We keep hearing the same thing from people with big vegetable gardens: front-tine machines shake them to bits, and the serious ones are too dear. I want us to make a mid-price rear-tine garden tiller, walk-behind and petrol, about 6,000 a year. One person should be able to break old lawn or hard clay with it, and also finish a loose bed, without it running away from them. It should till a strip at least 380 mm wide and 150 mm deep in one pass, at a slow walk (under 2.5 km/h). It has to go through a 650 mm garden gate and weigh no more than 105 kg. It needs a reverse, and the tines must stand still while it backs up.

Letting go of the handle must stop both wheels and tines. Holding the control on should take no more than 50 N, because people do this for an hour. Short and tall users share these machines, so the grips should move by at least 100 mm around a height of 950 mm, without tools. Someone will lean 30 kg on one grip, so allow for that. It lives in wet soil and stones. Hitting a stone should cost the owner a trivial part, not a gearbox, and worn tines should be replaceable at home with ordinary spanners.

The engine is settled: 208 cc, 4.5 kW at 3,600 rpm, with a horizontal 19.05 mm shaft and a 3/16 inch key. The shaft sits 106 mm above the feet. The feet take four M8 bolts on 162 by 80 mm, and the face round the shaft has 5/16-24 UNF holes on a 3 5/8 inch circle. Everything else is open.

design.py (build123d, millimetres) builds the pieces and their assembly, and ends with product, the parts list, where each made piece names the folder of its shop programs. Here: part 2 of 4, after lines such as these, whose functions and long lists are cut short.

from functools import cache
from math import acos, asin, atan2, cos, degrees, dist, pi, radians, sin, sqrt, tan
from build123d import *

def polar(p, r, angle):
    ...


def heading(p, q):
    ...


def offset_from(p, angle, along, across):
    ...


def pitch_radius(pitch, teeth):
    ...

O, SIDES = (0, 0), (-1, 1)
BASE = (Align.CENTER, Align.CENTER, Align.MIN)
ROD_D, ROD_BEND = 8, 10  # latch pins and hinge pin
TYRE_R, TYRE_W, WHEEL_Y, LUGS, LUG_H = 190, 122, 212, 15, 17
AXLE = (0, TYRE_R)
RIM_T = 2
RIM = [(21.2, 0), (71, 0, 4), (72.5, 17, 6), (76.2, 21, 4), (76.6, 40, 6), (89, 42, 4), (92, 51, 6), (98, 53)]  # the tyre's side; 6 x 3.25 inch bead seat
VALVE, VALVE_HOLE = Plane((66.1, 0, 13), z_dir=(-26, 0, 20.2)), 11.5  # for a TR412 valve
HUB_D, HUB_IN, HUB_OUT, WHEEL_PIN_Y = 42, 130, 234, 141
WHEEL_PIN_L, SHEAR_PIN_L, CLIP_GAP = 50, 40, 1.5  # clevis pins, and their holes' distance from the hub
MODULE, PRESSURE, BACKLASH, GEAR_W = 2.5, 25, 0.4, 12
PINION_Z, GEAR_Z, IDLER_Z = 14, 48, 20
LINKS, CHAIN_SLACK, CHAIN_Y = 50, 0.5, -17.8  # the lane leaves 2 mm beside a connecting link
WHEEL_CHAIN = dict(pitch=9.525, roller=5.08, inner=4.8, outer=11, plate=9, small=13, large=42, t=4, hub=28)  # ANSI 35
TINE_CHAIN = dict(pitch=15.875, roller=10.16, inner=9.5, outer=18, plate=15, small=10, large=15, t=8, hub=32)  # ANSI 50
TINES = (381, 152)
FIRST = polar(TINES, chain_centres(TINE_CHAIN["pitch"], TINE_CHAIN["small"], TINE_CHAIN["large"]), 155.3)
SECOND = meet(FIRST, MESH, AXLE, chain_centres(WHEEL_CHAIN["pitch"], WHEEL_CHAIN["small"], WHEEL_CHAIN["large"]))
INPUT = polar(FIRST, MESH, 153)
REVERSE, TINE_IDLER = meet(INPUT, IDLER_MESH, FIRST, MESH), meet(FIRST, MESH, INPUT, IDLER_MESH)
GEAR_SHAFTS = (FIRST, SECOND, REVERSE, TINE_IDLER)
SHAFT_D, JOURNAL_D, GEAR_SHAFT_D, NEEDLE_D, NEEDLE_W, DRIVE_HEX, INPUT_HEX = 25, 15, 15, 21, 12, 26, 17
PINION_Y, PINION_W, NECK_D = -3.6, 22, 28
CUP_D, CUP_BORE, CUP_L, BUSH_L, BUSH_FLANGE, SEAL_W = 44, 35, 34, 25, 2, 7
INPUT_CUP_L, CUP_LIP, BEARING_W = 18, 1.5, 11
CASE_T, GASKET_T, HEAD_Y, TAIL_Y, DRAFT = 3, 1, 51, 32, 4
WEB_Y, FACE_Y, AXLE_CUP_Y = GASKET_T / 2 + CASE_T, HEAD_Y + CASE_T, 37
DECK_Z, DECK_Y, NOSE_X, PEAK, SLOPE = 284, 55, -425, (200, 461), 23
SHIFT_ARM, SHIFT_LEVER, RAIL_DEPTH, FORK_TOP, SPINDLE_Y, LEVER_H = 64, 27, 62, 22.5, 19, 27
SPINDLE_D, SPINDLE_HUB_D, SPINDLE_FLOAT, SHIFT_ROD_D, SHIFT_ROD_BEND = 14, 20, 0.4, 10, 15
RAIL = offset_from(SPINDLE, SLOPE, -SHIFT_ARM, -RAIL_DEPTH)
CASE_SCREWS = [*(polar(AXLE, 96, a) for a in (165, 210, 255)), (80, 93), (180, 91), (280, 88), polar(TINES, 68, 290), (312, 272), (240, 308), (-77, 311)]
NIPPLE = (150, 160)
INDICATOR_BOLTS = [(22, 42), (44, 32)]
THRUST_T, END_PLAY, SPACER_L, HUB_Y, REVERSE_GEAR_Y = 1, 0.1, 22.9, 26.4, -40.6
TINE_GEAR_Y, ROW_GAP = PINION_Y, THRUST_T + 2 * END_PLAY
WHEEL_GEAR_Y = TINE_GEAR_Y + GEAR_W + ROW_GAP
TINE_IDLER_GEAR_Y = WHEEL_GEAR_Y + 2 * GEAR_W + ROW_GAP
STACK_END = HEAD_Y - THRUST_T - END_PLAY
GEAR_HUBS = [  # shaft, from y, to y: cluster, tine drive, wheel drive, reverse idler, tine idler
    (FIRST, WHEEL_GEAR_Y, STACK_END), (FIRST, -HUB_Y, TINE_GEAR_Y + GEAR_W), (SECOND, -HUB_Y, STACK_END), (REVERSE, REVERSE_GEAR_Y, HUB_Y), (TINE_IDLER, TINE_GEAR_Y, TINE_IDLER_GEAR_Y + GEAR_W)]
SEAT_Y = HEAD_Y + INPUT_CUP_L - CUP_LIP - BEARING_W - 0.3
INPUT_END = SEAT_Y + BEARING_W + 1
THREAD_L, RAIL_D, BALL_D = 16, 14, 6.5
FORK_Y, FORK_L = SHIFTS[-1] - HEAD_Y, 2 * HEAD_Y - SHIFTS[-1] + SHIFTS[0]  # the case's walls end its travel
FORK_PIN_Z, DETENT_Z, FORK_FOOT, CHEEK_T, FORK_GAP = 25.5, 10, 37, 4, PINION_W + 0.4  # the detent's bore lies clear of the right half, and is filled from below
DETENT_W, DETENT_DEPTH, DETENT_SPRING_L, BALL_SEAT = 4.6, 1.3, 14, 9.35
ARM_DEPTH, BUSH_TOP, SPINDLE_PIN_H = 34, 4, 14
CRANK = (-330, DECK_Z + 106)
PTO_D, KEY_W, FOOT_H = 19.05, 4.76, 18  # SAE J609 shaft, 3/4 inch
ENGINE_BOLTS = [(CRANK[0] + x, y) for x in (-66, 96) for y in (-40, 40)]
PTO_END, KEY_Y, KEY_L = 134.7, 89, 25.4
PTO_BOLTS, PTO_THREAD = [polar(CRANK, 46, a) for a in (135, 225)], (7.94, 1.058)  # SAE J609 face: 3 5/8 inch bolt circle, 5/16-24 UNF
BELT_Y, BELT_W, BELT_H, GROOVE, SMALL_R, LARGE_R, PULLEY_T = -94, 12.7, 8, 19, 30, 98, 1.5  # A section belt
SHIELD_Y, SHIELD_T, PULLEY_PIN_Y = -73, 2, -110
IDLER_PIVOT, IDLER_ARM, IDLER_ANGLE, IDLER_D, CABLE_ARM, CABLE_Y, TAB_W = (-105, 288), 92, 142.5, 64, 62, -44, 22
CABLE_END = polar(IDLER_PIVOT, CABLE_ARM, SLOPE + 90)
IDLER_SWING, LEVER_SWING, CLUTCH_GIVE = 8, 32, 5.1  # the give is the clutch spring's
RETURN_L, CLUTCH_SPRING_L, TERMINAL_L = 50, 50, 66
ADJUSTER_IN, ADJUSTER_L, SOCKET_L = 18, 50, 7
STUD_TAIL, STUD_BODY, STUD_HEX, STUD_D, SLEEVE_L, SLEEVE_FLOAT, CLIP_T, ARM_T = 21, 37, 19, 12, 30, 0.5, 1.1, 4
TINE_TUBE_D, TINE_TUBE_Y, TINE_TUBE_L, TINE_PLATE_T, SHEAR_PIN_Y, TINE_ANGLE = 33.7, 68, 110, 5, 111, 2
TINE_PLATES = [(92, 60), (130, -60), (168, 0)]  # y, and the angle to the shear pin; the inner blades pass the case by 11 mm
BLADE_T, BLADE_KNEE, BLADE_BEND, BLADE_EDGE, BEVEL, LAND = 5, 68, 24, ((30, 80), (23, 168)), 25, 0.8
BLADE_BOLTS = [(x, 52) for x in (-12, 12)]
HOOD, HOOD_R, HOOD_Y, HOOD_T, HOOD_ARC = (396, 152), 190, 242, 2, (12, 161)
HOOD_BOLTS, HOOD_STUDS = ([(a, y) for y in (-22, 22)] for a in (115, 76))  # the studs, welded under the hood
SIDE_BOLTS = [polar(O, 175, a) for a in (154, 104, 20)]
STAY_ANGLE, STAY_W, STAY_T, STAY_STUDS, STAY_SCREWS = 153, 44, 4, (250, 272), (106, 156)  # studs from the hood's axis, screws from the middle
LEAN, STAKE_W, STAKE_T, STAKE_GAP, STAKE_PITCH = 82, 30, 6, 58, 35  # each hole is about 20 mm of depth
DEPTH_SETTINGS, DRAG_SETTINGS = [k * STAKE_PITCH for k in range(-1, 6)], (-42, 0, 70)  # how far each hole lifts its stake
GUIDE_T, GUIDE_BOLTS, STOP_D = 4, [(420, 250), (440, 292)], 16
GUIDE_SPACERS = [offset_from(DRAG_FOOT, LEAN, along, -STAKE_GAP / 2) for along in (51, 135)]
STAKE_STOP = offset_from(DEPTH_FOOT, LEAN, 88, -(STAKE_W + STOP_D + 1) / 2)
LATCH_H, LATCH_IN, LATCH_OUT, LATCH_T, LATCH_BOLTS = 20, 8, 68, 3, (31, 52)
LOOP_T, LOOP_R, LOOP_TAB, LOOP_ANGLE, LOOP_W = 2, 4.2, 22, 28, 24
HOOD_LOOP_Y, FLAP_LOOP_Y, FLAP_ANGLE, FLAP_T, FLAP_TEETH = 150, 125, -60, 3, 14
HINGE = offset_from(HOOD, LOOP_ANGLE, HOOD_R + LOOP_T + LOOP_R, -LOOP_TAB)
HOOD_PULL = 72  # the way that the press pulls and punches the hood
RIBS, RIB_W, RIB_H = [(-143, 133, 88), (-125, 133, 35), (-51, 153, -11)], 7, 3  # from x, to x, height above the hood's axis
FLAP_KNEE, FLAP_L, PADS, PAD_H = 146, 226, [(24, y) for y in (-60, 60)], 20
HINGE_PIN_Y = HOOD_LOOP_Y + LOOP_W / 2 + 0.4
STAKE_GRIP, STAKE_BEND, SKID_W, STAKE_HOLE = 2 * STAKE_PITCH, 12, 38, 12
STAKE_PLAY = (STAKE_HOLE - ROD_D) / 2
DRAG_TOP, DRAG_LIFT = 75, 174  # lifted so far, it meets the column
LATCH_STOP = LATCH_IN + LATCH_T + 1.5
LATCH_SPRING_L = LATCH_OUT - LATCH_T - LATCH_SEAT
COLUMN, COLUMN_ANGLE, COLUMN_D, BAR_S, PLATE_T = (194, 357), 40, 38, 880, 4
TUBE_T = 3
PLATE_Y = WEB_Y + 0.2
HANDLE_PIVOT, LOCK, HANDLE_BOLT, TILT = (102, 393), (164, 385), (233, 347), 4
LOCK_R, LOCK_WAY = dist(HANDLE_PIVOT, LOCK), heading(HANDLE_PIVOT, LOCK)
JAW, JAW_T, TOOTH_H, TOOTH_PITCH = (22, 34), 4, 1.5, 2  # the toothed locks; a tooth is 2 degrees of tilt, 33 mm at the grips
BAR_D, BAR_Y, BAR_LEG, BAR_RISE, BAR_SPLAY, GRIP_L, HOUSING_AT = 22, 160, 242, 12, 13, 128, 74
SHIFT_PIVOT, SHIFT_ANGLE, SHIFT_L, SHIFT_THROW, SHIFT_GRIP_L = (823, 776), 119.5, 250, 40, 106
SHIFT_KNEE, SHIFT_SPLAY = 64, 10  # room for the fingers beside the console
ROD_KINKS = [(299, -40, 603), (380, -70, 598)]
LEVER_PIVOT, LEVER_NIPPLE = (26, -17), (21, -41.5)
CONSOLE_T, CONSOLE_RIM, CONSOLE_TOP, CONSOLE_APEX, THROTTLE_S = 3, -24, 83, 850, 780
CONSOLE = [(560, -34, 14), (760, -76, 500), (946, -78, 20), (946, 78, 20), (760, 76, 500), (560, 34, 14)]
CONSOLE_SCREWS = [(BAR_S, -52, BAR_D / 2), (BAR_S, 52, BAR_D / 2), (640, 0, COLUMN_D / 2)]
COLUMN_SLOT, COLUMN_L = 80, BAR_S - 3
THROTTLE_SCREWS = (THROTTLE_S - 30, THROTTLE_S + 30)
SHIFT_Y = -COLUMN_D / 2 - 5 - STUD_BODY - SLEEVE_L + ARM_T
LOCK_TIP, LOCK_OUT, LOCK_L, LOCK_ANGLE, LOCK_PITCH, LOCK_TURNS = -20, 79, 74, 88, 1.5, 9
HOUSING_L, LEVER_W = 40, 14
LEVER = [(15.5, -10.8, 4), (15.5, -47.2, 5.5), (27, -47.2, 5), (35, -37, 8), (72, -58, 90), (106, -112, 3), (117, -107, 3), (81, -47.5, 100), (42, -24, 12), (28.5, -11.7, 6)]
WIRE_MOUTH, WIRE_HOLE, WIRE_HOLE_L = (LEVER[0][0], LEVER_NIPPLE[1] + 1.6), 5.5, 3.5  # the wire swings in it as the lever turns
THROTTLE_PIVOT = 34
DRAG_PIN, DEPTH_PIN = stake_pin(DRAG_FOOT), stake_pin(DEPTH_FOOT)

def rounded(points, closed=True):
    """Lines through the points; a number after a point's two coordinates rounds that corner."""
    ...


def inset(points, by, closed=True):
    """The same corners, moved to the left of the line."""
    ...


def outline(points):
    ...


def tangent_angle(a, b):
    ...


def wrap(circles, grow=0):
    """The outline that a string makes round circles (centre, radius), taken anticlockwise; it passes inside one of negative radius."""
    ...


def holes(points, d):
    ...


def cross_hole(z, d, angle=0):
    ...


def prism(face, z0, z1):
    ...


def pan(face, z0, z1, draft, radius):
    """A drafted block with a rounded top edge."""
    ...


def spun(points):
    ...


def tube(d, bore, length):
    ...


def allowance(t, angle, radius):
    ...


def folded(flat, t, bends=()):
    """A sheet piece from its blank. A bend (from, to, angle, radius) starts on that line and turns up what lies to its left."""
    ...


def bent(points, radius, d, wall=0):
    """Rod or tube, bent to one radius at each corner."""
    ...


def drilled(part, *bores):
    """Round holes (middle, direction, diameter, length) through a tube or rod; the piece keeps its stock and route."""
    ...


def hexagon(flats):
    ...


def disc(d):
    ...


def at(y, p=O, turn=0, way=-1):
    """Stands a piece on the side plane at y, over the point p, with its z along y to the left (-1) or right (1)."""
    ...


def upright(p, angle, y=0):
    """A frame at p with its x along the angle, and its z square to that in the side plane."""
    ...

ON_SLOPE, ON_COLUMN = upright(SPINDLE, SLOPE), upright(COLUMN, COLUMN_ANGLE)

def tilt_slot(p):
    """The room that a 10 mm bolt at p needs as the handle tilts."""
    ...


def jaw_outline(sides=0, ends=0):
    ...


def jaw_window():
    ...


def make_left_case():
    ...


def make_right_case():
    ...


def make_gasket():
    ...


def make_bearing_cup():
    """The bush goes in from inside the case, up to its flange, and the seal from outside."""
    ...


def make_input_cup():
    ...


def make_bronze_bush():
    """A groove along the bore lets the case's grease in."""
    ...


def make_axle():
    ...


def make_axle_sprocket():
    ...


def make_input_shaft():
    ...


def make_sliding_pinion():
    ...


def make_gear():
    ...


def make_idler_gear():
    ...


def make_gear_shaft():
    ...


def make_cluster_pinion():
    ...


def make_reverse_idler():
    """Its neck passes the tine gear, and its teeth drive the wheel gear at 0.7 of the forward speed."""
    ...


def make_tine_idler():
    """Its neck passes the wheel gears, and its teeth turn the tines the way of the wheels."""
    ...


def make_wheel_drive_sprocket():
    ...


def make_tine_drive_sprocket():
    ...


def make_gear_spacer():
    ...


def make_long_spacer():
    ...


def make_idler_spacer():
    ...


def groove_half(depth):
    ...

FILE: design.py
def make_tine_plate():
    with BuildSketch() as flat:
        RectangleRounded(56, 132, 12)
        holes([O], 34)
        holes([(x, s * y) for x, y in BLADE_BOLTS for s in SIDES], 8.4)
    return folded(flat, TINE_PLATE_T)


def blade(side):
    """The blade leans to +z (1) or -z (-1); its leading edge is at +x."""
    half, shoulder = BLADE_EDGE[0]
    with BuildSketch() as flat:
        add(outline([(half, 38, 8), BLADE_EDGE[0], (*BLADE_EDGE[1], 22), (-44, 158, 32), (-half, shoulder), (-half, 38, 8)]))
        holes(BLADE_BOLTS, 8.4)
    part = folded(flat, BLADE_T, [((-half, BLADE_KNEE), (half, BLADE_KNEE), side * BLADE_BEND, 10)])
    width = (BLADE_T - LAND) / tan(radians(BEVEL))
    wedge = outline([(1, LAND - tan(radians(BEVEL))), (1, BLADE_T), (-width, BLADE_T)])
    wedge = Pos(*BLADE_EDGE[0]) * Rot(0, 0, heading(*BLADE_EDGE) - 90) * (Plane.XZ * prism(wedge, -dist(*BLADE_EDGE), 0))
    ground = part.cut(part.moves[0] * (wedge if side > 0 else wedge.mirror(Plane.XY.offset(BLADE_T / 2)))).solid()
    ground.flat, ground.t, ground.bends, ground.moves = part.flat, part.t, part.bends, part.moves
    return ground


def make_left_blade():
    return blade(1)


def make_right_blade():
    return blade(-1)


# Hood, stakes and flap


def hood_form(t):
    r, y = HOOD_R - HOOD_T + t, HOOD_Y - HOOD_T + t
    return spun([(0, -y), (r, -y, 3 + t), (r, y, 3 + t), (0, y)])


def latch_angles():
    """(side, angle on the hood) of the drag stake's latch and the depth stake's."""
    return (-1, heading(HOOD, DRAG_PIN)), (1, heading(HOOD, DEPTH_PIN))


def hood_holes():
    spots = [(a, y, 9) for a, y in HOOD_BOLTS] + [(a, s * y, 6.6) for s, a in latch_angles() for y in LATCH_BOLTS] + [(LOOP_ANGLE, s * HOOD_LOOP_Y, 6.6) for s in SIDES]
    spots += [(STAY_ANGLE, s * y, 6.6) for s in SIDES for y in STAY_SCREWS]
    return [((*polar(O, HOOD_R, a), -y), (*polar(O, 1, a), 0), d, 8) for a, y, d in spots] + [((*p, s * HOOD_Y), (0, 0, s), 9, 8) for p in SIDE_BOLTS for s in SIDES]


def stake_slots():
    """Each stake's slot, seen along the pull; it also passes the ear of a guide, on the side of its latch."""
    def crossing(p, across):
        side = dist(HOOD, p) * sin(radians(heading(HOOD, p) - LEAN)) + across
        return [r * sin(radians(HOOD_PULL - LEAN) - asin(side / r)) for r in (HOOD_R - HOOD_T, HOOD_R)]

    half, ear = STAKE_T / 2 + 0.75, GUIDE_T + 0.5
    return [(min(crossing(p, STAKE_W / 2 + 0.4)), max(crossing(p, -STAKE_W / 2 - 0.4)), -half - right, half + left) for p, left, right in ((DRAG_PIN, ear, 0), (DEPTH_PIN, 0, ear))]


def make_hood():
    with BuildPart() as hood:
        add(hood_form(HOOD_T))
        add(hood_form(0), mode=Mode.SUBTRACT)
        with BuildSketch(Plane.XY.offset(-HOOD_Y)):
            Circle(HOOD_R + 1)
            Circle(HOOD_R - 15, mode=Mode.SUBTRACT)
            with Locations(*(polar(O, HOOD_R - 6, heading(O, p)) for p in SIDE_BOLTS)):
                Circle(27)
            add(outline([O, *(polar(O, 2 * HOOD_R, a) for a in (HOOD_ARC[0], 60, 120, HOOD_ARC[1]))]), mode=Mode.INTERSECT)
        extrude(amount=2 * HOOD_Y, mode=Mode.INTERSECT)
        with BuildSketch(Plane.XZ.rotated((0, 0, HOOD_PULL - 90))):
            for angle, half in ((129, TAIL_Y + 11), (122, WEB_Y + 2)):
                add(outline(box_outline(-200, HOOD_R * sin(radians(HOOD_PULL - angle)), -half, half, 2)))
            for slot in stake_slots():
                add(outline(box_outline(*slot, 0.6)))
            add(outline(box_outline(HOOD_R * sin(radians(HOOD_PULL - 17)), 200, -6, 6, 2)))  # for the raised skid
        extrude(amount=-HOOD_R, mode=Mode.SUBTRACT)
    return drilled(hood.part, *hood_holes())


def make_hood_stay():
    """An angle from the gear case to the hood's front; x runs out from the hood's axis."""
    start, half = HOOD_R + 2 * STAY_T, STAY_W / 2
    screws = [(start - allowance(STAY_T, 90, STAY_T)[0] - (y - FACE_Y - 2 * STAY_T), 0) for y in STAY_SCREWS]
    with BuildSketch() as flat:
        add(outline(box_outline(screws[-1][0] - 14, STAY_STUDS[-1] + 14, -half, half, 8)))
        holes([(r, 0) for r in STAY_STUDS], 9)
        holes(screws, 6.6)
    return folded(flat, STAY_T, [((start, -half), (start, half), 90, STAY_T)])


def make_side_plate():
    with BuildSketch() as flat:
        Circle(HOOD_R - 5.5)
        add(outline([(-200, 62), (-100, 62, 60), (0, 40, 60), (200, 40), (200, 200), (-200, 200)]), mode=Mode.INTERSECT)
        fillet(flat.vertices().filter_by(lambda v: dist(O, (v.X, v.Y)) > HOOD_R - 6), 5)
        holes(SIDE_BOLTS, 9)
    return folded(flat, HOOD_T)


def shield_form(t):
    """All that lies behind the left shield's inner face (t = 0) or its outer face (t = HOOD_T)."""
    spread = RIB_H + t * tan(radians(22.5))
    with BuildPart() as form:
        add(prism(outline(box_outline(-230, 210, -65, 130, 0)), -20, t))
        for x0, x1, y in RIBS:
            add(pan(outline(box_outline(x0 - spread, x1 + spread, y - RIB_W / 2 - spread, y + RIB_W / 2 + spread, 2 + spread)), t, t + RIB_H, 45, 2 + t))
        face = form.faces().filter_by(Plane.XY).filter_by_position(Axis.Z, t - 0.01, t + 0.01)[0]
        fillet([e for wire in face.inner_wires() for e in wire.edges()], 2 + HOOD_T - t)
    return form.part


def shield_blank():
    with BuildSketch() as flat:
        add(outline([(-205, 66, 20), (-31, -40, 10), (186, -36, 42), (186, 107, 28), (-172, 107, 35)]))
        holes(SIDE_BOLTS[:1], 9)
        with Locations((SIDE_BOLTS[2][0], SIDE_BOLTS[2][1] - 6)):
            SlotOverall(66, 11, rotation=90, mode=Mode.SUBTRACT)
    return flat.face()


def make_left_outer_shield():
    with BuildPart() as shield:
        add(shield_form(HOOD_T))
        add(shield_form(0), mode=Mode.SUBTRACT)
        extrude(shield_blank(), 2 * (HOOD_T + RIB_H), mode=Mode.INTERSECT)
    return shield.part


def make_right_outer_shield():
    return make_left_outer_shield().mirror(Plane.XY)


def make_flap():
    """x runs down the flap from the hinge pin."""
    step = 2 * HOOD_Y / FLAP_TEETH
    teeth = [(FLAP_L - 28 * (1 - k % 2), -HOOD_Y + k * step / 2, 2) for k in range(2 * FLAP_TEETH + 1)]
    with BuildSketch() as flat:
        add(outline([(-6, -HOOD_Y, 6), *teeth, (-6, HOOD_Y, 6)]))
        holes([*PADS, *((LOOP_TAB, s * FLAP_LOOP_Y) for s in SIDES)], 6.6)
    return folded(flat, FLAP_T, [((FLAP_KNEE, HOOD_Y), (FLAP_KNEE, -HOOD_Y), -90 - FLAP_ANGLE, 3)])


def make_hinge_loop():
    curl, half = allowance(LOOP_T, 270, LOOP_R)[0], LOOP_W / 2
    with BuildSketch() as flat:
        add(outline([(-LOOP_TAB - 9, -half, 4), (curl, -half), (curl, half), (-LOOP_TAB - 9, half, 4)]))
        holes([(-LOOP_TAB, 0)], 6.6)
    return folded(flat, LOOP_T, [((0, half), (0, -half), 270, LOOP_R)])


def make_hinge_pin():
    return tube(ROD_D, 0, 2 * HINGE_PIN_Y + 12)

def make_depth_stake():
    """Drawn in the side plane about its latch hole; the foot is bent into a skid."""
    def edge(along, across):
        return offset_from(O, LEAN, along, across * STAKE_W / 2)

    sole = STAKE_T + STAKE_BEND - DEPTH_PIN[1]
    heel, instep = edge((sole - edge(0, 1)[1]) / sin(radians(LEAN)), 1), edge((sole + 14 - edge(0, -1)[1]) / sin(radians(LEAN)), -1)
    x0, x1, tip = heel[0] + 34, heel[0] + 124, sole - SKID_W
    with BuildSketch() as flat:
        add(outline([edge(STAKE_GRIP + 16, 1) + (3,), (heel[0], sole + 2, 26), (x0, sole + 2), (x0, tip, 6), (x1, tip, 12), (x1, sole + 8, 4), (*instep, 8), edge(STAKE_GRIP + 16, -1) + (3,)]))
        holes([edge(STAKE_PLAY - lift, 0) for lift in DEPTH_SETTINGS], STAKE_HOLE)
        holes([edge(STAKE_GRIP, 0)], 10.5)
    return folded(flat, STAKE_T, [((x1, sole), (x0, sole), 90, STAKE_BEND)])


def make_drag_stake():
    """x runs up the stake from its latch hole."""
    half = STAKE_W / 2
    with BuildSketch() as flat:
        add(outline([(-335, -half, 3), (DRAG_TOP + 44, -half, 13), (DRAG_TOP + 44, half, 13), (-315, half, 3)]))
        holes([(-STAKE_PLAY - lift, 0) for lift in DRAG_SETTINGS], STAKE_HOLE)
    return folded(flat, STAKE_T, [((DRAG_TOP, half), (DRAG_TOP, -half), -90, STAKE_BEND)])


def guide(latch):
    """Its ear rises through the hood, and leads a stake's load from the latch pin into the case."""
    with BuildSketch() as flat:
        add(wrap([(GUIDE_BOLTS[0], 14), (GUIDE_SPACERS[0], 16), (STAKE_STOP, 11), (GUIDE_SPACERS[1], 16), (GUIDE_BOLTS[1], 14)]))
        add(wrap([(polar(latch, -r, HOOD_STUDS[0][0]), 12) for r in (0, 70)]))
        holes([polar(latch, -0.2, LEAN)], ROD_D + 0.8)
        holes([*GUIDE_BOLTS, *GUIDE_SPACERS, STAKE_STOP], 9)
    return folded(flat, GUIDE_T)


def make_stake_guide():
    return guide(DRAG_PIN)


def make_latch_guide():
    return guide(DEPTH_PIN)


def make_stake_spacer():
    with BuildSketch() as flat:
        Circle((STAKE_GAP - STAKE_W) / 2 - 0.5)
        holes([O], 9)
    return folded(flat, 2 * WEB_Y)


def make_stake_stop():
    return tube(STOP_D, 9, 2 * WEB_Y)


def make_latch_bracket():
    """x runs along the pin, from the middle of the machine."""
    x0, x1 = LATCH_IN + 2 * LATCH_T, LATCH_OUT - 2 * LATCH_T
    ear = LATCH_H - 2 * LATCH_T + allowance(LATCH_T, 90, LATCH_T)[0]
    with BuildSketch() as flat:
        add(wrap([((x0 - ear, 0), 13), ((x1 + ear, 0), 13)]))
        holes([(x0 - ear, 0), (x1 + ear, 0)], ROD_D + 0.5)
        holes([(x, 0) for x in LATCH_BOLTS], 6.6)
    return folded(flat, LATCH_T, [((x0, -13), (x0, 13), 90, LATCH_T), ((x1, 13), (x1, -13), 90, LATCH_T)])


def make_latch_pin():
    return drilled(bent([(-5, 0, 0), (LATCH_OUT + 16, 0, 0), (LATCH_OUT + 16, 0, 32)], ROD_BEND, ROD_D), ((LATCH_STOP, 0, 0), (0, 1, 0), 3, 10))


def make_latch_spring():
    return tube(12, 9.6, LATCH_SPRING_L)


def make_return_spring():
    return tube(16, 13.6, RETURN_L)


def make_clutch_spring():
    return tube(18, 13.2, CLUTCH_SPRING_L)


def make_detent_spring():
    return tube(6.2, 4.2, DETENT_SPRING_L)


# Handle


def make_column():
    """Along z, with y across the machine and -x upward."""
    with BuildPart() as column:
        add(tube(COLUMN_D, COLUMN_D - 2 * TUBE_T, COLUMN_L))
        with BuildSketch(Plane.YZ):
            SlotCenterToCenter(2 * COLUMN_SLOT, 2 * (PLATE_Y + PLATE_T + 0.1), rotation=90)
        extrude(amount=COLUMN_D, both=True, mode=Mode.SUBTRACT)
        cross_hole(BAR_S, BAR_D + 0.2, 90)
    column.part.stock = COLUMN_D, COLUMN_D - 2 * TUBE_T, COLUMN_L
    return drilled(column.part, *(((0, 0, s), (1, 0, 0), 5.3, COLUMN_D + 2) for s in (CONSOLE_SCREWS[2][0], *THROTTLE_SCREWS)))


def column_plate(opening):
    with BuildSketch() as flat:
        add(wrap([(HANDLE_PIVOT, 13), (HANDLE_BOLT, 15), *((offset_from(COLUMN, COLUMN_ANGLE, COLUMN_SLOT - 10, s * COLUMN_D / 2), 8) for s in SIDES)]))
        holes([HANDLE_PIVOT, HANDLE_BOLT], 10.5)
        add(opening, mode=Mode.SUBTRACT)
    return folded(flat, PLATE_T)


def make_handle_plate():
    return column_plate(Pos(*LOCK) * disc(10.5))


def make_lock_plate():
    return column_plate(jaw_window())


def jaw_face():
    return (jaw_outline() - Rot(0, 0, -LOCK_WAY) * Pos(-LOCK[0], -LOCK[1]) * tilt_slot(LOCK)).face()


def make_handle_lock():
    """Its teeth point at the handle's pivot, and lie a quarter pitch off the middle, so that two like pieces mesh."""
    def section(x):
        teeth = [((LOCK_R + x) * tan(radians((k / 2 - 4.25) * TOOTH_PITCH)), JAW_T + TOOTH_H * (k % 2)) for k in range(17)]
        return Plane.YZ.offset(x) * rounded([(-JAW[1], 0), (-JAW[1], JAW_T), *teeth, (JAW[1], JAW_T), (JAW[1], 0)])

    with BuildPart() as jaw:
        add(Solid.make_loft([section(s * (JAW[0] / 2 + 1)) for s in SIDES], ruled=True))
        extrude(jaw_face(), JAW_T + TOOTH_H - 0.15, mode=Mode.INTERSECT)
    return jaw.part


ON_BAR = ON_COLUMN * Pos(BAR_S, 0, 0) * Rot(0, COLUMN_ANGLE - BAR_RISE, 0)


def bar_leg(side, along):
    """A frame on one leg of the handlebar: x rearward along it, y up."""
    return Pos(0, side * BAR_Y, 0) * Rot(0, 0, side * BAR_SPLAY) * Pos(along, 0, 0) * Rot(90, 0, 0)


def make_handlebar():
    bar = bent([bar_leg(-1, BAR_LEG).position, (0, -BAR_Y, 0), (0, BAR_Y, 0), bar_leg(1, BAR_LEG).position], 2 * BAR_D, BAR_D, TUBE_T)
    up, screw = Plane(Rot(0, BAR_RISE - COLUMN_ANGLE, 0)).z_dir, bar_leg(-1, HOUSING_AT + 7)
    return drilled(bar, *(((0, y, 0), up, 5.3, BAR_D + 2) for _, y, _ in CONSOLE_SCREWS[:2]), (screw.position, Plane(screw).z_dir, 4.3, BAR_D + 2))


def sheath(outside, room):
    part = outside - room
    part.outside, part.room = outside, room
    return part


def make_grip():
    return sheath(spun([(0, GRIP_L + 3), (13.2, GRIP_L + 3, 4), (14.4, 0), O]), prism(disc(BAR_D - 0.6), 0, GRIP_L))


def make_shift_bracket():
    with BuildSketch() as flat:
        foot = dist(COLUMN, SHIFT_PIVOT) * cos(radians(heading(COLUMN, SHIFT_PIVOT) - COLUMN_ANGLE))
        add(wrap([(SHIFT_PIVOT, 15), *((offset_from(COLUMN, COLUMN_ANGLE, foot + s, 0), 6) for s in (20, -26))]))
        holes([SHIFT_PIVOT], 10.5)
    return folded(flat, 5)


@cache
def make_shift_handle():
    edge = [(-14, 14, 13), (SHIFT_KNEE + 6, 14), (SHIFT_L - SHIFT_GRIP_L, 11), (SHIFT_L, 11, 9)]
    with BuildSketch() as flat:
        add(outline([*edge, *((p[0], -p[1], *p[2:]) for p in edge[::-1])]))
        holes([O], 18.2)
        holes([(SHIFT_THROW, 0)], SHIFT_ROD_D + 0.4)
    return folded(flat, ARM_T, [((SHIFT_KNEE, 14), (SHIFT_KNEE, -14), SHIFT_SPLAY, 2 * ARM_T)])


def make_shift_grip():
    with BuildPart() as grip:
        with BuildSketch(Plane.XZ):
            add(outline([(-14.6, 0), (14.6, 0), (13.6, SHIFT_GRIP_L + 3, 12), (-13.6, SHIFT_GRIP_L + 3, 12)]))
        extrude(amount=7, both=True)
        add(pan(outline(box_outline(-20, 20, -5.8, 5.8, 0)), 0, SHIFT_GRIP_L + 5, 0.55, 0), mode=Mode.INTERSECT)
        fillet([e for e in grip.edges() if e.center().Z > 1 and e.bounding_box().size.Y < 2], 3)
    half = (ARM_T - 0.15) / 2
    return sheath(grip.part, Plane.XZ * prism(outline([(-10.7, 0), (10.7, 0), (10.7, SHIFT_GRIP_L, 8.7), (-10.7, SHIFT_GRIP_L, 8.7)]), -half, half))


LEVER_FRAME = ON_SLOPE * Pos(0, SPINDLE_Y, 0)
ROD_LOW = LEVER_FRAME * Pos(0, -SHIFT_LEVER, LEVER_H + ARM_T / 2)
ROD_HIGH = at(SHIFT_Y - ARM_T / 2, polar(SHIFT_PIVOT, SHIFT_THROW, SHIFT_ANGLE), SLOPE)
ROD_CLIPS = [end * Pos(0, 0, s * 4.5) for end in (ROD_LOW, ROD_HIGH) for s in SIDES]


def make_shift_rod():
    points = [*((ROD_LOW * Pos(0, 0, z)).position for z in (-11, SHIFT_ROD_BEND + 7)), *ROD_KINKS, *((ROD_HIGH * Pos(0, 0, z)).position for z in (-SHIFT_ROD_BEND - 7, 11))]
    return drilled(bent(points, SHIFT_ROD_BEND, SHIFT_ROD_D), *((p.position, Plane(p).x_dir, 2.5, SHIFT_ROD_D + 2) for p in ROD_CLIPS))


def make_lock_lever():
    return bent([(0, 0, LOCK_TIP), (0, 0, LOCK_OUT), (LOCK_L, 0, LOCK_OUT)], 15, 10)


def cable_socket():
    return Pos(0, LEVER_NIPPLE[1]) * spun([O, (2.7, 0), (2.6, SOCKET_L), (1.3, SOCKET_L), (1.25, SOCKET_L + 3.5), (0, SOCKET_L + 3.5)])


def make_lever_housing():
    """z runs rearward along the bar, and y up; the cable's sheath butts in the boss on the floor."""
    def box(half, top, bottom):
        return outline([(-half, bottom, 1.5), (half, bottom, 1.5), (half, top, 1.5), (-half, top, 1.5)])

    with BuildPart() as housing:
        add(pan(box(LEVER_W / 2 + 3.8, -8, -52), 0, HOUSING_L, 0.6, 0))
        add(pan(disc(BAR_D + 7), 0, 14, 0.6, 0))
        extrude(Pos(0, 0, 3) * box(LEVER_W / 2 + 0.2, 0, -48.2), HOUSING_L - 3, taper=-0.6, mode=Mode.SUBTRACT)
        add(pan(disc(BAR_D + 7), 0, 14, 0.6, 0))
        Cone(BAR_D / 2 + 0.2, BAR_D / 2 + 0.65, HOUSING_L, align=BASE, mode=Mode.SUBTRACT)
        with Locations((0, LEVER_NIPPLE[1], 0)):
            Cone(5, 4.8, SOCKET_L + 3.5, align=BASE)
        add(cable_socket(), mode=Mode.SUBTRACT)
    part = drilled(housing.part, ((0, LEVER_PIVOT[1], LEVER_PIVOT[0]), (1, 0, 0), 5.2, 26), ((0, 0, 7), (-1, 0, 0), 4.5, BAR_D + 9))
    part.moulding = housing.part
    return part


def make_drive_lever():
    """A ribbed blade, parted down its middle; the cable's nipple lies in the lower hole, and at rest the heel stops on the bar."""
    with BuildPart() as lever:
        add(pan(outline(LEVER), 0, LEVER_W / 2, 1, 1))
        extrude(Pos(0, 0, LEVER_W / 2) * outline(inset([(*p[:2], max(p[2], 3.6)) for p in LEVER], 2.8)), -5.2, taper=1, mode=Mode.SUBTRACT)
        add([Pos(*p) * pan(disc(d), 0, LEVER_W / 2 - 1, 1, 0) for p, d in ((LEVER_PIVOT, 10), (LEVER_NIPPLE, 10.5))])
        mirror(about=Plane.XY)
        with Locations(LEVER_PIVOT, LEVER_NIPPLE):
            Hole(2.65)
    r = WIRE_HOLE / 2
    part = lever.part.cut(Pos(*WIRE_MOUTH) * Rot(0, 90, 0) * spun([O, (r, 0), (r, WIRE_HOLE_L), (0, WIRE_HOLE_L + r / tan(radians(59)))])).solid()
    part.moulding = lever.part
    return part


@cache
def console_form(t):
    """The console's outside (t = 0), or the room in it: drafted sides under a crown that two arcs sweep."""
    def crown(radius, angle):
        axis = Axis((CONSOLE_APEX, 0, CONSOLE_TOP - radius), (0, 1 if angle > 0 else -1, 0))
        arc = Edge.make_three_point_arc(*((CONSOLE_APEX, y, CONSOLE_TOP - 280 + sqrt((280 - t) ** 2 - y * y)) for y in (-90, 0, 90)))
        low = [Vector(CONSOLE_APEX, y, CONSOLE_TOP - radius) for y in (90, -90)]
        return Solid.revolve(Face(Wire([arc, *Wire.make_polygon([arc @ 1, *low, arc @ 0], close=False).edges()])), abs(angle), axis)

    with BuildPart() as form:
        add(crown(800, -25))
        add(crown(108, 120))
        add(prism(outline([(CONSOLE_APEX - 1, -90), (930, -90), (930, 90), (CONSOLE_APEX - 1, 90)]), CONSOLE_RIM - 5, CONSOLE_RIM + 5))
        add(pan(outline(inset(CONSOLE, t)), CONSOLE_RIM, CONSOLE_TOP + 5, 4, 0), mode=Mode.INTERSECT)
        fillet([e for e in form.edges() if e.bounding_box().min.Z > CONSOLE_RIM + 1 and e.geom_type == GeomType.BSPLINE], 7 - t)
    return form.part


def arch(half, top):
    """An opening in the console's skirt, round a tube; it widens toward the rim."""
    return outline([(-half - 4, CONSOLE_RIM), (half + 4, CONSOLE_RIM), (half, top, half - 1), (-half, top, half - 1)])


@cache
def console_outside():
    with BuildPart() as outside:
        add(console_form(0))
        for panel in ([(690, -14, 12), (CONSOLE_APEX - 8, -56, 8), (CONSOLE_APEX - 8, 56, 8), (690, 14, 12)], [(CONSOLE_APEX + 8, -56, 6), (900, -56, 6), (900, 56, 6), (CONSOLE_APEX + 8, 56, 6)]):
            add(prism(outline(panel), 40, 100) - Pos(0, 0, -1.2) * console_form(0), mode=Mode.SUBTRACT)
        for s in SIDES:
            band = Pos(BAR_S, 0, 0) * (Plane.XZ * prism(arch(34, 42), -s * 100, -s * 60))
            add(band & Pos(0, s * 1.5, 0) * console_form(0))
    return outside.part


def console_hollows():
    """What the core takes out of the console."""
    with BuildPart() as room:
        add(console_form(CONSOLE_T))
        for x, y, z in CONSOLE_SCREWS:
            with Locations((x, y, z)):
                Cone(5.2, 6, 80, align=BASE, mode=Mode.SUBTRACT)
        for x, y, z in CONSOLE_SCREWS:
            depth = min(p.Z for p, _ in console_form(CONSOLE_T).find_intersection_points(Axis((x, y, z), (0, 0, 1))) if p.Z > z) - z - 1
            with Locations((x, y, z)):
                Cone(2.1, 2.1 - depth / 110, depth, align=BASE)
        add([Pos(BAR_S, 0, 0) * (Plane.XZ * prism(arch(17, 21), s * 62, s * 100)) for s in SIDES])
        add(Plane.YZ * prism(arch(19, 22), 550, 575))
        add(pan(wrap([((THROTTLE_S + s * 24, 0), 5) for s in SIDES]), 60, 90, 1, 0))
    return room.part


def make_console():
    with BuildPart() as console:
        add(console_outside())
        add(console_hollows(), mode=Mode.SUBTRACT)
    return console.part


# Bought parts


def bolt(d, length, button=False):
    flats, head = {4: (7, 2.8), 5: (8, 3.5), 6: (10, 4), 8: (13, 5.3), 10: (16, 6.4)}[d]
    top = spun([(0, 0), (0.875 * d, 0), (0.875 * d, 0.55 * d, 0.45 * d), (0, 0.55 * d)]) if button else prism(hexagon(flats), 0, head)
    return top + prism(disc(d), -length, 0)


def nut(d, locking=True):
    flats, height, insert = {4: (7, 3.2, 1.8), 5: (8, 4.7, 1.5), 6: (10, 5.2, 1.8), 8: (13, 6.8, 2.4), 10: (16, 8.4, 3)}[d]
    return prism(hexagon(flats), 0, height) + prism(disc(flats - 1), 0, height + insert * locking) - prism(disc(d), 0, 20)


def tapping_screw(d, length):
    return spun([(0, -length), (d / 2, 0.8 * d - length), (d / 2, 0), (0.95 * d, 0), (0.95 * d, 0.8 * d, 0.4 * d), (0, 0.8 * d)])


def pin(d, length):
    return prism(disc(d), -length / 2, length / 2)


def make_shaft_nut():
    return spun([(5, 0), (10.9, 0), (10.9, 1.5), (7.4, 3), (5, 3)]) + prism(hexagon(15), 0, 10) - prism(disc(10), 0, 10)


def make_engine_face_bolt():
    return prism(hexagon(12.7), 0, 5.2) + prism(disc(PTO_THREAD[0]), -15.9, 0)


def clevis_pin(grip, length):
    return drilled(prism(disc(14), 0, 3) + prism(disc(8), -length, 0), ((0, 0, -grip - CLIP_GAP), (1, 0, 0), 2.5, 10))


def hairpin(d):
    grip = d / 2 + 1.2
    return bent([(-10, 0, 0), (18, 0, 0), (18, 10, 0), (10, 10, 0), (6, grip, 0), (-10, grip, 0)], 3, 2.4)


def make_cable_terminal():
    """Swaged on the wire; its collar lies on the idler arm's tab until the clutch spring gives."""
    return prism(disc(10), 0, 8) + prism(disc(6), -TERMINAL_L, 0) - prism(disc(2.1), 1, 8)


def make_e_clip():
    return tube(18.5, 9, CLIP_T) - prism(outline([(0, -3.8), (12, -3.8), (12, 3.8), (0, 3.8)]), 0, 2)


def chain_loop(chain, small, large, phase):
    """The chain's rollers and side plates, and the angle of a roller seat on the large sprocket."""
    wheels = [(small, pitch_radius(chain["pitch"], chain["small"])), (large, pitch_radius(chain["pitch"], chain["large"]))]
    out, back = tangent_angle(*wheels), tangent_angle(*wheels[::-1])
    arcs = [(out - back) % 360 * chain["small"] / 360, (back - out) % 360 * chain["large"] / 360]
    run = (LINKS - sum(arcs)) / 2
    rollers = []
    for k in range(LINKS):
        s = ((phase - back) * chain["small"] / 360 + k) % LINKS
        leg = s >= arcs[0] + run
        s -= leg * (arcs[0] + run)
        start, end = (out, back) if leg else (back, out)
        if s < arcs[leg]:
            angle = start + s * 360 / (chain["small"], chain["large"])[leg]
            rollers.append(polar(*wheels[leg], angle))
        else:
            a, b = polar(*wheels[leg], end), polar(*wheels[not leg], end)
            rollers.append(polar(a, dist(a, b) * (s - arcs[leg]) / run, heading(a, b)))
        if leg and s < arcs[1]:
            seat = angle
    with BuildPart() as loop:
        plates = wrap(wheels, chain["plate"] / 2) - wrap(wheels, -chain["plate"] / 2)
        for s in SIDES:
            add(prism(plates.face(), s * chain["inner"] / 2, s * chain["outer"] / 2))
        with Locations(*rollers):
            Cylinder(chain["roller"] / 2, chain["inner"])
    return loop.part, seat


def make_belt():
    idler = polar(IDLER_PIVOT, IDLER_ARM, IDLER_ANGLE - IDLER_SWING)
    path = wrap([(CRANK, SMALL_R), (idler, -IDLER_D / 2), (INPUT, LARGE_R)]).outer_wire()
    with BuildPart() as belt:
        section = outline([(s * groove_half(depth), depth) for s, depth in ((-1, 0), (1, 0), (1, BELT_H), (-1, BELT_H))])
        start = tangent_angle((INPUT, LARGE_R), (CRANK, SMALL_R))
        sweep(Plane(polar(CRANK, SMALL_R, start), x_dir=(0, 0, 1), z_dir=polar(O, 1, start + 90)) * Rot(0, 0, 180) * section, path)
    return belt.part


def make_tyre():
    half, crown = TYRE_W / 2, TYRE_R - LUG_H
    seat = [(RIM[3][0] - 1.7, RIM[3][1]), (RIM[4][0] - 1.7, *RIM[4][1:]), *RIM[5:]]  # the beads are tight on the rim
    side = [*seat, (104, half, 6), (163, half), (crown, half - 28)]
    with BuildPart() as tyre:
        add(spun([*side, *((p[0], -p[1], *p[2:]) for p in side[::-1])]))
        for s in SIDES:
            rows = [(half - 1.5, 0, TYRE_R - 6), (42, 2.5, TYRE_R - 1), (16, 9.5, TYRE_R), (-8, 16, TYRE_R - 0.5)]  # across, angle, height of the lug
            lug = Solid.make_loft([Pos(0, 0, s * y) * Rot(0, 0, a) * rounded([(152, -10), (r - 0.1, -6), (r - 0.1, 6), (152, 10)]) for y, a, r in rows], ruled=True)
            add([Rot(0, 0, (k + (s + 1) / 4) * 360 / LUGS) * lug for k in range(LUGS)])
    return tyre.part


def block(points, y0, y1, edge=0):
    """An engine part from its side outline about the crankshaft."""
    with BuildPart() as part:
        add(prism(outline(points), -y1, -y0))
        if edge:
            fillet(part.edges().filter_by(Plane.XY), edge)
    return part.part

def box_outline(x0, x1, y0, y1, r):
    return [(x0, y0, r), (x1, y0, r), (x1, y1, r), (x0, y1, r)]


def make_engine():
    """Crankcase with its oil sensor, finned cylinder, valve cover and exhaust flange; z points along the output shaft."""
    foot = DECK_Z - CRANK[1]
    with BuildPart() as engine:
        add(block(box_outline(-82, 106, foot, foot + FOOT_H, 2), -DECK_Y, DECK_Y))
        add(block([(-50, foot + 5), (78, foot + 5), (78, -40, 15), (95, 40, 10), (50, 92, 20), (-72, 92, 25), (-84, -25, 25), (-50, -50, 10)], -60, 60))
        add(block(box_outline(-58, 58, -56, 56, 45), SHIELD_Y, -60))
        add(block(box_outline(24, 46, 60, 115, 10), -68, -60))
        add(Rot(0, 0, 25) * block(box_outline(60, 215, -34, 34, 3), -36, 40))
        for x in range(98, 190, 9):
            add(Rot(0, 0, 25) * block(box_outline(x, x + 3, -44, 56, 0), -58, 58))
        add(Rot(0, 0, 25) * block(box_outline(190, 232, -40, 42, 8), -46, 46, 5))
        add(block([(122, 100), (200, 100), (200, 150), (172, 150), (172, 132), (122, 132)], -46, -20))
        add(block(box_outline(110, 172, 132, 138, 0), -52, -14))
        add([Plane((x, 138, 42), z_dir=(0, 1, 0)) * prism(hexagon(12), 0, 9) for x in (121, 138)])
        add([Plane((-40, 80, 60), z_dir=(*polar(O, 1, -20), 0)) * prism(disc(d), z0, z1) for d, z0, z1 in ((14, 0, 17), (22, 17, 42))])
        Cylinder(12.55, 2 * -SHIELD_Y, mode=Mode.SUBTRACT)
        with Locations((35, 110, 64)):
            Cylinder(3.5, 8, mode=Mode.SUBTRACT)
        with Locations(*((p[0] - CRANK[0], p[1] - CRANK[1], -SHIELD_Y) for p in PTO_BOLTS)):
            Cylinder(PTO_THREAD[0] / 2, 40, mode=Mode.SUBTRACT)
    return drilled(engine.part, *(((x - CRANK[0], foot, y), (0, 1, 0), 9, 2 * FOOT_H) for x, y in ENGINE_BOLTS))


def make_crankshaft():
    return prism(disc(25), -60, -SHIELD_Y) + prism(disc(PTO_D - 0.03), 0, PTO_END) - key_place() * make_key()


def key_place():
    return Pos(PTO_D / 2 - 2.7, -KEY_W / 2, KEY_Y)


def make_key():
    return Solid.make_box(KEY_W, KEY_W, KEY_L)


def make_fuel_tank():
    plan = outline(box_outline(-50, 100, -104, 84, 28))
    with BuildPart() as tank:
        add(pan(plan, 164, 204, 6, 21))
        add(pan(plan, -160, -116, 16, 10).mirror(Plane.XY))
        add(prism(outline(box_outline(-56, 106, -110, 90, 32)), 160, 164))
        add(prism(outline(box_outline(-30, 50, -50, 50, 10)), 92, 117))
        add(Pos(16, 10) * pan(disc(54), 203, 214, 2, 3))
    return tank.part


def make_muffler():
    """The can, 90 mm above the belt cover, and the perforated heat shield that hangs from it in front of the exhaust pipe."""
    def cells(x0, y0, rows, columns):
        return [(x0 + 12.5 * i, y0 + 14.4 * (j + i % 2 / 2)) for i in range(columns) for j in range(rows)]

    outlet = (224, 200)
    with BuildPart() as muffler:
        add(block(box_outline(154, 252, 168, 236, 6), -88, -10, 4))
        add(block([(162, 82, 6), (210, 82, 10), (242, 125, 60), (248, 169), (162, 169)], -68, -65))
        add(block(box_outline(172, 200, 150, 169, 0), -46, -20))
        for z, points in ((83, [p for p in cells(176, 180, 4, 6) if dist(p, outlet) > 24]), (63, [p for p in cells(173, 93, 5, 6) if p[0] < 204 + 0.5 * (p[1] - 85)])):
            with BuildSketch(Plane.XY.offset(z)):
                with Locations(*points):
                    RegularPolygon(6.6, 6)
            extrude(amount=6, mode=Mode.SUBTRACT)
        with Locations((*outlet, 88)):
            Cylinder(17, 8)
            Cylinder(12, 40, mode=Mode.SUBTRACT)
        with Locations(*((x, 171, 88) for x in (172, 246))):
            Cylinder(5, 6)
    return drilled(muffler.part, *(((154, 205, z), (1, 0, 0), 9, 6) for z in (30, 62)))


def make_blower_housing():  # with the recoil starter and the air cleaner
    with BuildPart() as blower:
        add(pan(wrap([(O, 98), ((120, -45), 50)]), 60, 118, 3, 14))
        add(pan(disc(160), 118, 158, 10, 8))
        add(block(box_outline(125, 205, -128, -30, 14), -128, -66, 8))
        add(block(box_outline(60, 112, -96, -74, 9), -150, -128, 4))
        add(block(box_outline(45, 80, -84, -40, 0), -144, -134))
        with BuildSketch(Plane.XY.offset(155)):
            with PolarLocations(46, 18):
                SlotOverall(30, 6)
        extrude(amount=4, mode=Mode.SUBTRACT)
    return blower.part


def make_idler_hub():
    return spun([(5, 0), (9, 0), (9, 16), (11, 16), (11, 32), (9, 32), (9, 34), (5, 34)])


def make_idler_pulley():
    r = IDLER_D / 2
    return spun([(11.05, -8), (20, -8), (20, -10), (r + 4, -10), (r + 4, -8.5), (r, -8.5), (r, 8.5), (r + 4, 8.5), (r + 4, 10), (20, 10), (20, 8), (11.05, 8)])


def make_throttle_body():
    with BuildPart() as body:
        Box(76, 14, 2, align=BASE)
        Box(44, 12, 26, align=BASE)
        with Locations((0, 0, 6)):
            Box(36, 4.4, 30, align=BASE, mode=Mode.SUBTRACT)
        with Locations((-30, 0, 0), (30, 0, 0)):
            Hole(2.7)
        with Locations((0, 0, THROTTLE_PIVOT - COLUMN_D / 2)):
            Cylinder(3, 12, rotation=(90, 0, 0))
    return body.part


def make_throttle_lever():
    return prism(outline([(-7, -7, 6), (7, -7, 6), (6, 60, 5), (-6, 60, 5)]), -2, 2) - prism(disc(6.1), -3, 3)


def make_stake_handle():
    return spun([(5, 0), (8, 0), (9, 60, 7), (0, 60), (0, 20), (5, 20)])


def make_hinge_cap():
    grip = ROD_D / 2 - 0.045
    return spun([(grip, 0), (5.8, 0), (5.8, 8, 3), (0, 8), (0, 6), (grip, 6)])


def make_flap_pad():
    return spun([(3, 0), (10, 0), (8.4, -PAD_H), (0, -PAD_H), (0, -9), (3, -9)])


def make_tyre_valve():
    neck = VALVE_HOLE / 2 + 0.5
    return spun([(0, -4), (7.5, -4, 2), (7.5, -0.3), (neck, -0.3), (neck, RIM_T + 0.4), (6.8, RIM_T + 0.4), (4, 14), (4, 24, 1.5), (0, 24)])


def make_cable_adjuster():
    """A hollow screw; the sheath butts in its head."""
    return prism(hexagon(8), ADJUSTER_L - 10, ADJUSTER_L) + prism(disc(6), 0, ADJUSTER_L) - prism(disc(2.6), 0, ADJUSTER_L) - prism(disc(5.2), ADJUSTER_L - SOCKET_L, ADJUSTER_L)


def make_knob():
    return Solid.make_sphere(13) - prism(disc(10), -13, 4)


def make_nipple():
    return spun([(0, -5), (3, -5), (3, 0), (4.5, 0), (4.5, 4), (2.2, 5), (3.2, 10, 1.5), (0, 12)])


def meshed(angle, teeth, centre, other, other_teeth):
    """The angle at which another gear meshes with this one."""
    line = heading(centre, other)
    return line + 180 + (180 - (angle - line) * teeth) / other_teeth


def idler_angles(p, pinion, first):
    """Angles of an idler and of the gear on it, at which both mesh and their hexagons line up."""
    hub, gear = meshed(first, GEAR_Z, FIRST, p, PINION_Z), meshed(pinion, PINION_Z, INPUT, p, IDLER_Z)
    pairs = [(hub + i * 360 / PINION_Z, gear + k * 360 / IDLER_Z) for i in range(PINION_Z) for k in range(IDLER_Z)]
    return min(pairs, key=lambda pair: abs((pair[0] - pair[1] + 30) % 60 - 30))


if __name__ == "__main__":
    input_a = 0
    first_a = meshed(input_a, PINION_Z, INPUT, FIRST, GEAR_Z)
    second_a = meshed(first_a, PINION_Z, FIRST, SECOND, GEAR_Z)
    reverse_a, tine_idler_a = (idler_angles(p, input_a, first_a) for p in (REVERSE, TINE_IDLER))
    wheel_chain, axle_a = chain_loop(WHEEL_CHAIN, SECOND, AXLE, second_a)
    tine_drive_a = first_a - 360 / GEAR_Z  # a tooth back, where the tine sprocket lines up with its shaft's hexagon
    tine_chain, tine_a = chain_loop(TINE_CHAIN, FIRST, TINES, tine_drive_a)
    cups = [at(s * y, p, 90, s) for s in SIDES for p, y in ((AXLE, AXLE_CUP_Y), (TINES, TAIL_Y))]  # the grease grooves lie on top, away from the chains' pull
    input_cups = [at(s * HEAD_Y, INPUT, way=s) for s in SIDES]
    gears = [at(WHEEL_GEAR_Y, FIRST, first_a, 1), at(TINE_GEAR_Y, FIRST, tine_drive_a, 1), at(STACK_END - GEAR_W, SECOND, second_a, 1), at(WHEEL_GEAR_Y + GEAR_W, FIRST, first_a, 1)]
    needles = [at(y, p, way=1) for p, y0, y1 in GEAR_HUBS for y in (y0, y1 - NEEDLE_W)]
    thrust_washers = [at(y0 - END_PLAY, p) for p, y0, _ in GEAR_HUBS] + [at(y1 + END_PLAY + k * THRUST_T, p, way=1) for (p, _, y1), count in zip(GEAR_HUBS, (1, 0, 1, 1, 4)) for k in range(count)]
    spindle = LEVER_FRAME * Pos(0, 0, -ARM_DEPTH - SPINDLE_FLOAT - ARM_T)
    inner_rims = [at(s * WHEEL_Y, AXLE, way=-s) for s in SIDES]
    fork = at(FORK_Y, RAIL, SLOPE, 1)
    detent = fork * Pos(0, 0, DETENT_Z) * Rot(-90, 0, 0)
    engine = at(0, CRANK)
    studs = [at(STUD_TAIL - WEB_Y, IDLER_PIVOT), at(STUD_TAIL - COLUMN_D / 2 - 5, SHIFT_PIVOT)]
    rotors = [at(s * TINE_TUBE_Y, TINES, TINE_ANGLE, s) for s in SIDES]
    plates = [at(s * y, TINES, TINE_ANGLE + a - 90) for s in SIDES for y, a in TINE_PLATES]
    left_blades = [p * Pos(0, 0, TINE_PLATE_T / 2) for p in plates]
    right_blades = [p * Rot(0, 0, 180) * Pos(0, 0, -TINE_PLATE_T / 2 - BLADE_T) for p in plates]
    blade_bolts = [p * Pos(s * x, s * y, TINE_PLATE_T / 2 + BLADE_T * (s > 0)) for p in plates for s in (1, -1) for x, y in BLADE_BOLTS]
    cross_pins = [at(s * y, p, a) * Rot(0, 90, 90) * Pos(0, 0, d / 2) for p, y, a, d in ((AXLE, WHEEL_PIN_Y, 180, HUB_D), (TINES, SHEAR_PIN_Y, TINE_ANGLE, TINE_TUBE_D)) for s in SIDES]
    pin_clips = [p * Pos(0, 0, -grip - CLIP_GAP) for p, grip in zip(cross_pins, [HUB_D] * 2 + [TINE_TUBE_D] * 2)]
    stay_studs = [at(s * FACE_Y, polar(HOOD, r, STAY_ANGLE), way=s) for s in SIDES for r in STAY_STUDS]
    stay_screws = [upright(polar(HOOD, HOOD_R, STAY_ANGLE), STAY_ANGLE - 90, s * y) for s in SIDES for y in STAY_SCREWS]
    guide_bolts = [*GUIDE_BOLTS, *GUIDE_SPACERS, STAKE_STOP]
    hood_bolts = [upright(polar(HOOD, HOOD_R, a), a - 90, y) for a, y in HOOD_BOLTS + HOOD_STUDS]
    latches = [upright(polar(HOOD, HOOD_R, a), a - 90) * Rot(0, 0, 90 * s) for s, a in latch_angles()]
    latch_pins = [p * Pos(0, 0, LATCH_H) for p in latches]
    latch_bolts = [p * Pos(x, 0, 0) for p in latches for x in LATCH_BOLTS]
    side_bolts = [at(s * (HOOD_Y + HOOD_T * (k != 1)), (HOOD[0] + p[0], HOOD[1] + p[1]), way=s) for s in SIDES for k, p in enumerate(SIDE_BOLTS)]
    flap = upright(HINGE, FLAP_ANGLE) * Pos(0, 0, LOOP_R + LOOP_T)
    loops = [upright(HINGE, LOOP_ANGLE - 90, s * HOOD_LOOP_Y) * Pos(0, 0, -LOOP_R - LOOP_T) for s in SIDES] + [flap * Pos(0, s * FLAP_LOOP_Y, 0) * Rot(0, 180, 0) for s in SIDES]
    loop_bolts = [p * Pos(-LOOP_TAB, 0, LOOP_T) for p in loops[:2]] + [flap * Pos(LOOP_TAB, s * FLAP_LOOP_Y, FLAP_T) for s in SIDES]
    lock = at(0, LOCK, LOCK_ANGLE, 1)
    lever = ON_BAR * bar_leg(-1, HOUSING_AT)
    indicator_bolts = [ON_SLOPE * Pos(u, y, 2) for u, y in INDICATOR_BOLTS]
    throttle = ON_COLUMN * Pos(THROTTLE_S, 0, COLUMN_D / 2)
    throttle_screws = [ON_COLUMN * Pos(s, 0, COLUMN_D / 2 + 2) for s in THROTTLE_SCREWS]
    pull = at(CABLE_Y, CABLE_END, SLOPE) * Rot(0, 90, 0)
    spring_seat = pull * Pos(0, 0, -ARM_T - CLUTCH_SPRING_L)
    shift_handle = at(SHIFT_Y, SHIFT_PIVOT, SHIFT_ANGLE)
    shift_grip = shift_handle * make_shift_handle().moves[0] * Pos(SHIFT_L - SHIFT_GRIP_L, 0, ARM_T / 2) * Rot(0, 90, 90)

    def under(places, grip):
        return [p * Pos(0, 0, -grip) * Rot(180, 0, 0) for p in places]

    def copies(piece, places):
        return [place * piece for place in places]

    assembly = Compound(children=[
        at(0) * make_left_case(),  # Left case-1
        at(0) * make_right_case(),  # Right case-1
        at(GASKET_T / 2) * make_gasket(),  # Gasket-1
        *copies(bolt(6, 16), [at(-WEB_Y, p) for p in CASE_SCREWS]),  # Case screw
        *copies(nut(6), [at(WEB_Y, p, way=1) for p in CASE_SCREWS]),  # Case nut
        at(FACE_Y, NIPPLE, way=1) * nut(6, False),  # Nipple nut-1
        at(FACE_Y + 5.2, NIPPLE, way=1) * make_nipple(),  # Grease nipple-1
        *copies(make_bearing_cup(), cups),  # Bearing cup
        *copies(make_bronze_bush(), [p * Pos(0, 0, -BUSH_FLANGE) for p in cups]),  # Bronze bush
        *copies(tube(CUP_BORE + 0.08, SHAFT_D - 0.05, SEAL_W), [p * Pos(0, 0, CUP_L - SEAL_W) for p in cups]),  # Oil seal
        *copies(make_input_cup(), input_cups),  # Input cup
        *copies(tube(CUP_BORE, 21.5, BEARING_W), [p * Pos(0, 0, SEAT_Y - HEAD_Y) for p in input_cups]),  # Input bearing outer ring
        *copies(tube(21.4, JOURNAL_D, BEARING_W), [p * Pos(0, 0, SEAT_Y - HEAD_Y) for p in input_cups]),  # Input bearing inner ring
        at(INPUT_END, INPUT, input_a) * make_input_shaft(),  # Input shaft-1
        at(PINION_Y, INPUT, input_a, 1) * make_sliding_pinion(),  # Sliding pinion-1
        *copies(make_gear_shaft(), [at(HEAD_Y + THREAD_L, p) for p in GEAR_SHAFTS]),  # Gear shaft
        *copies(make_shaft_nut(), [at(s * FACE_Y, p, way=s) for s in SIDES for p in (*GEAR_SHAFTS, RAIL)]),  # Shaft nut
        *copies(tube(NEEDLE_D, GEAR_SHAFT_D + 0.02, NEEDLE_W), needles),  # Needle bearing
        at(WHEEL_GEAR_Y, FIRST, first_a, 1) * make_cluster_pinion(),  # Cluster pinion-1
        *copies(make_gear(), gears),  # Gear
        at(-HUB_Y, FIRST, tine_drive_a, 1) * make_tine_drive_sprocket(),  # Tine drive sprocket-1
        at(-HUB_Y, SECOND, second_a, 1) * make_wheel_drive_sprocket(),  # Wheel drive sprocket-1
        at(REVERSE_GEAR_Y, REVERSE, reverse_a[0], 1) * make_reverse_idler(),  # Reverse idler-1
        at(TINE_GEAR_Y, TINE_IDLER, tine_idler_a[0], 1) * make_tine_idler(),  # Tine idler-1
        *copies(make_idler_gear(), [at(REVERSE_GEAR_Y, REVERSE, reverse_a[1], 1), at(TINE_IDLER_GEAR_Y, TINE_IDLER, tine_idler_a[1], 1)]),  # Idler gear
        *copies(tube(28, 15, THRUST_T), thrust_washers),  # Thrust washer
        *copies(make_gear_spacer(), [at(HEAD_Y, REVERSE), at(-HEAD_Y, FIRST, way=1), at(-HEAD_Y, SECOND, way=1)]),  # Gear spacer
        at(-HEAD_Y, TINE_IDLER, way=1) * make_long_spacer(),  # Long spacer-1
        at(-HEAD_Y, REVERSE, way=1) * make_idler_spacer(),  # Idler spacer-1
        at(HUB_OUT, AXLE, 180) * make_axle(),  # Axle-1
        at(CHAIN_Y + WHEEL_CHAIN["t"] / 2, AXLE, axle_a) * make_axle_sprocket(),  # Axle sprocket-1
        at(CHAIN_Y) * wheel_chain,  # Wheel chain-1
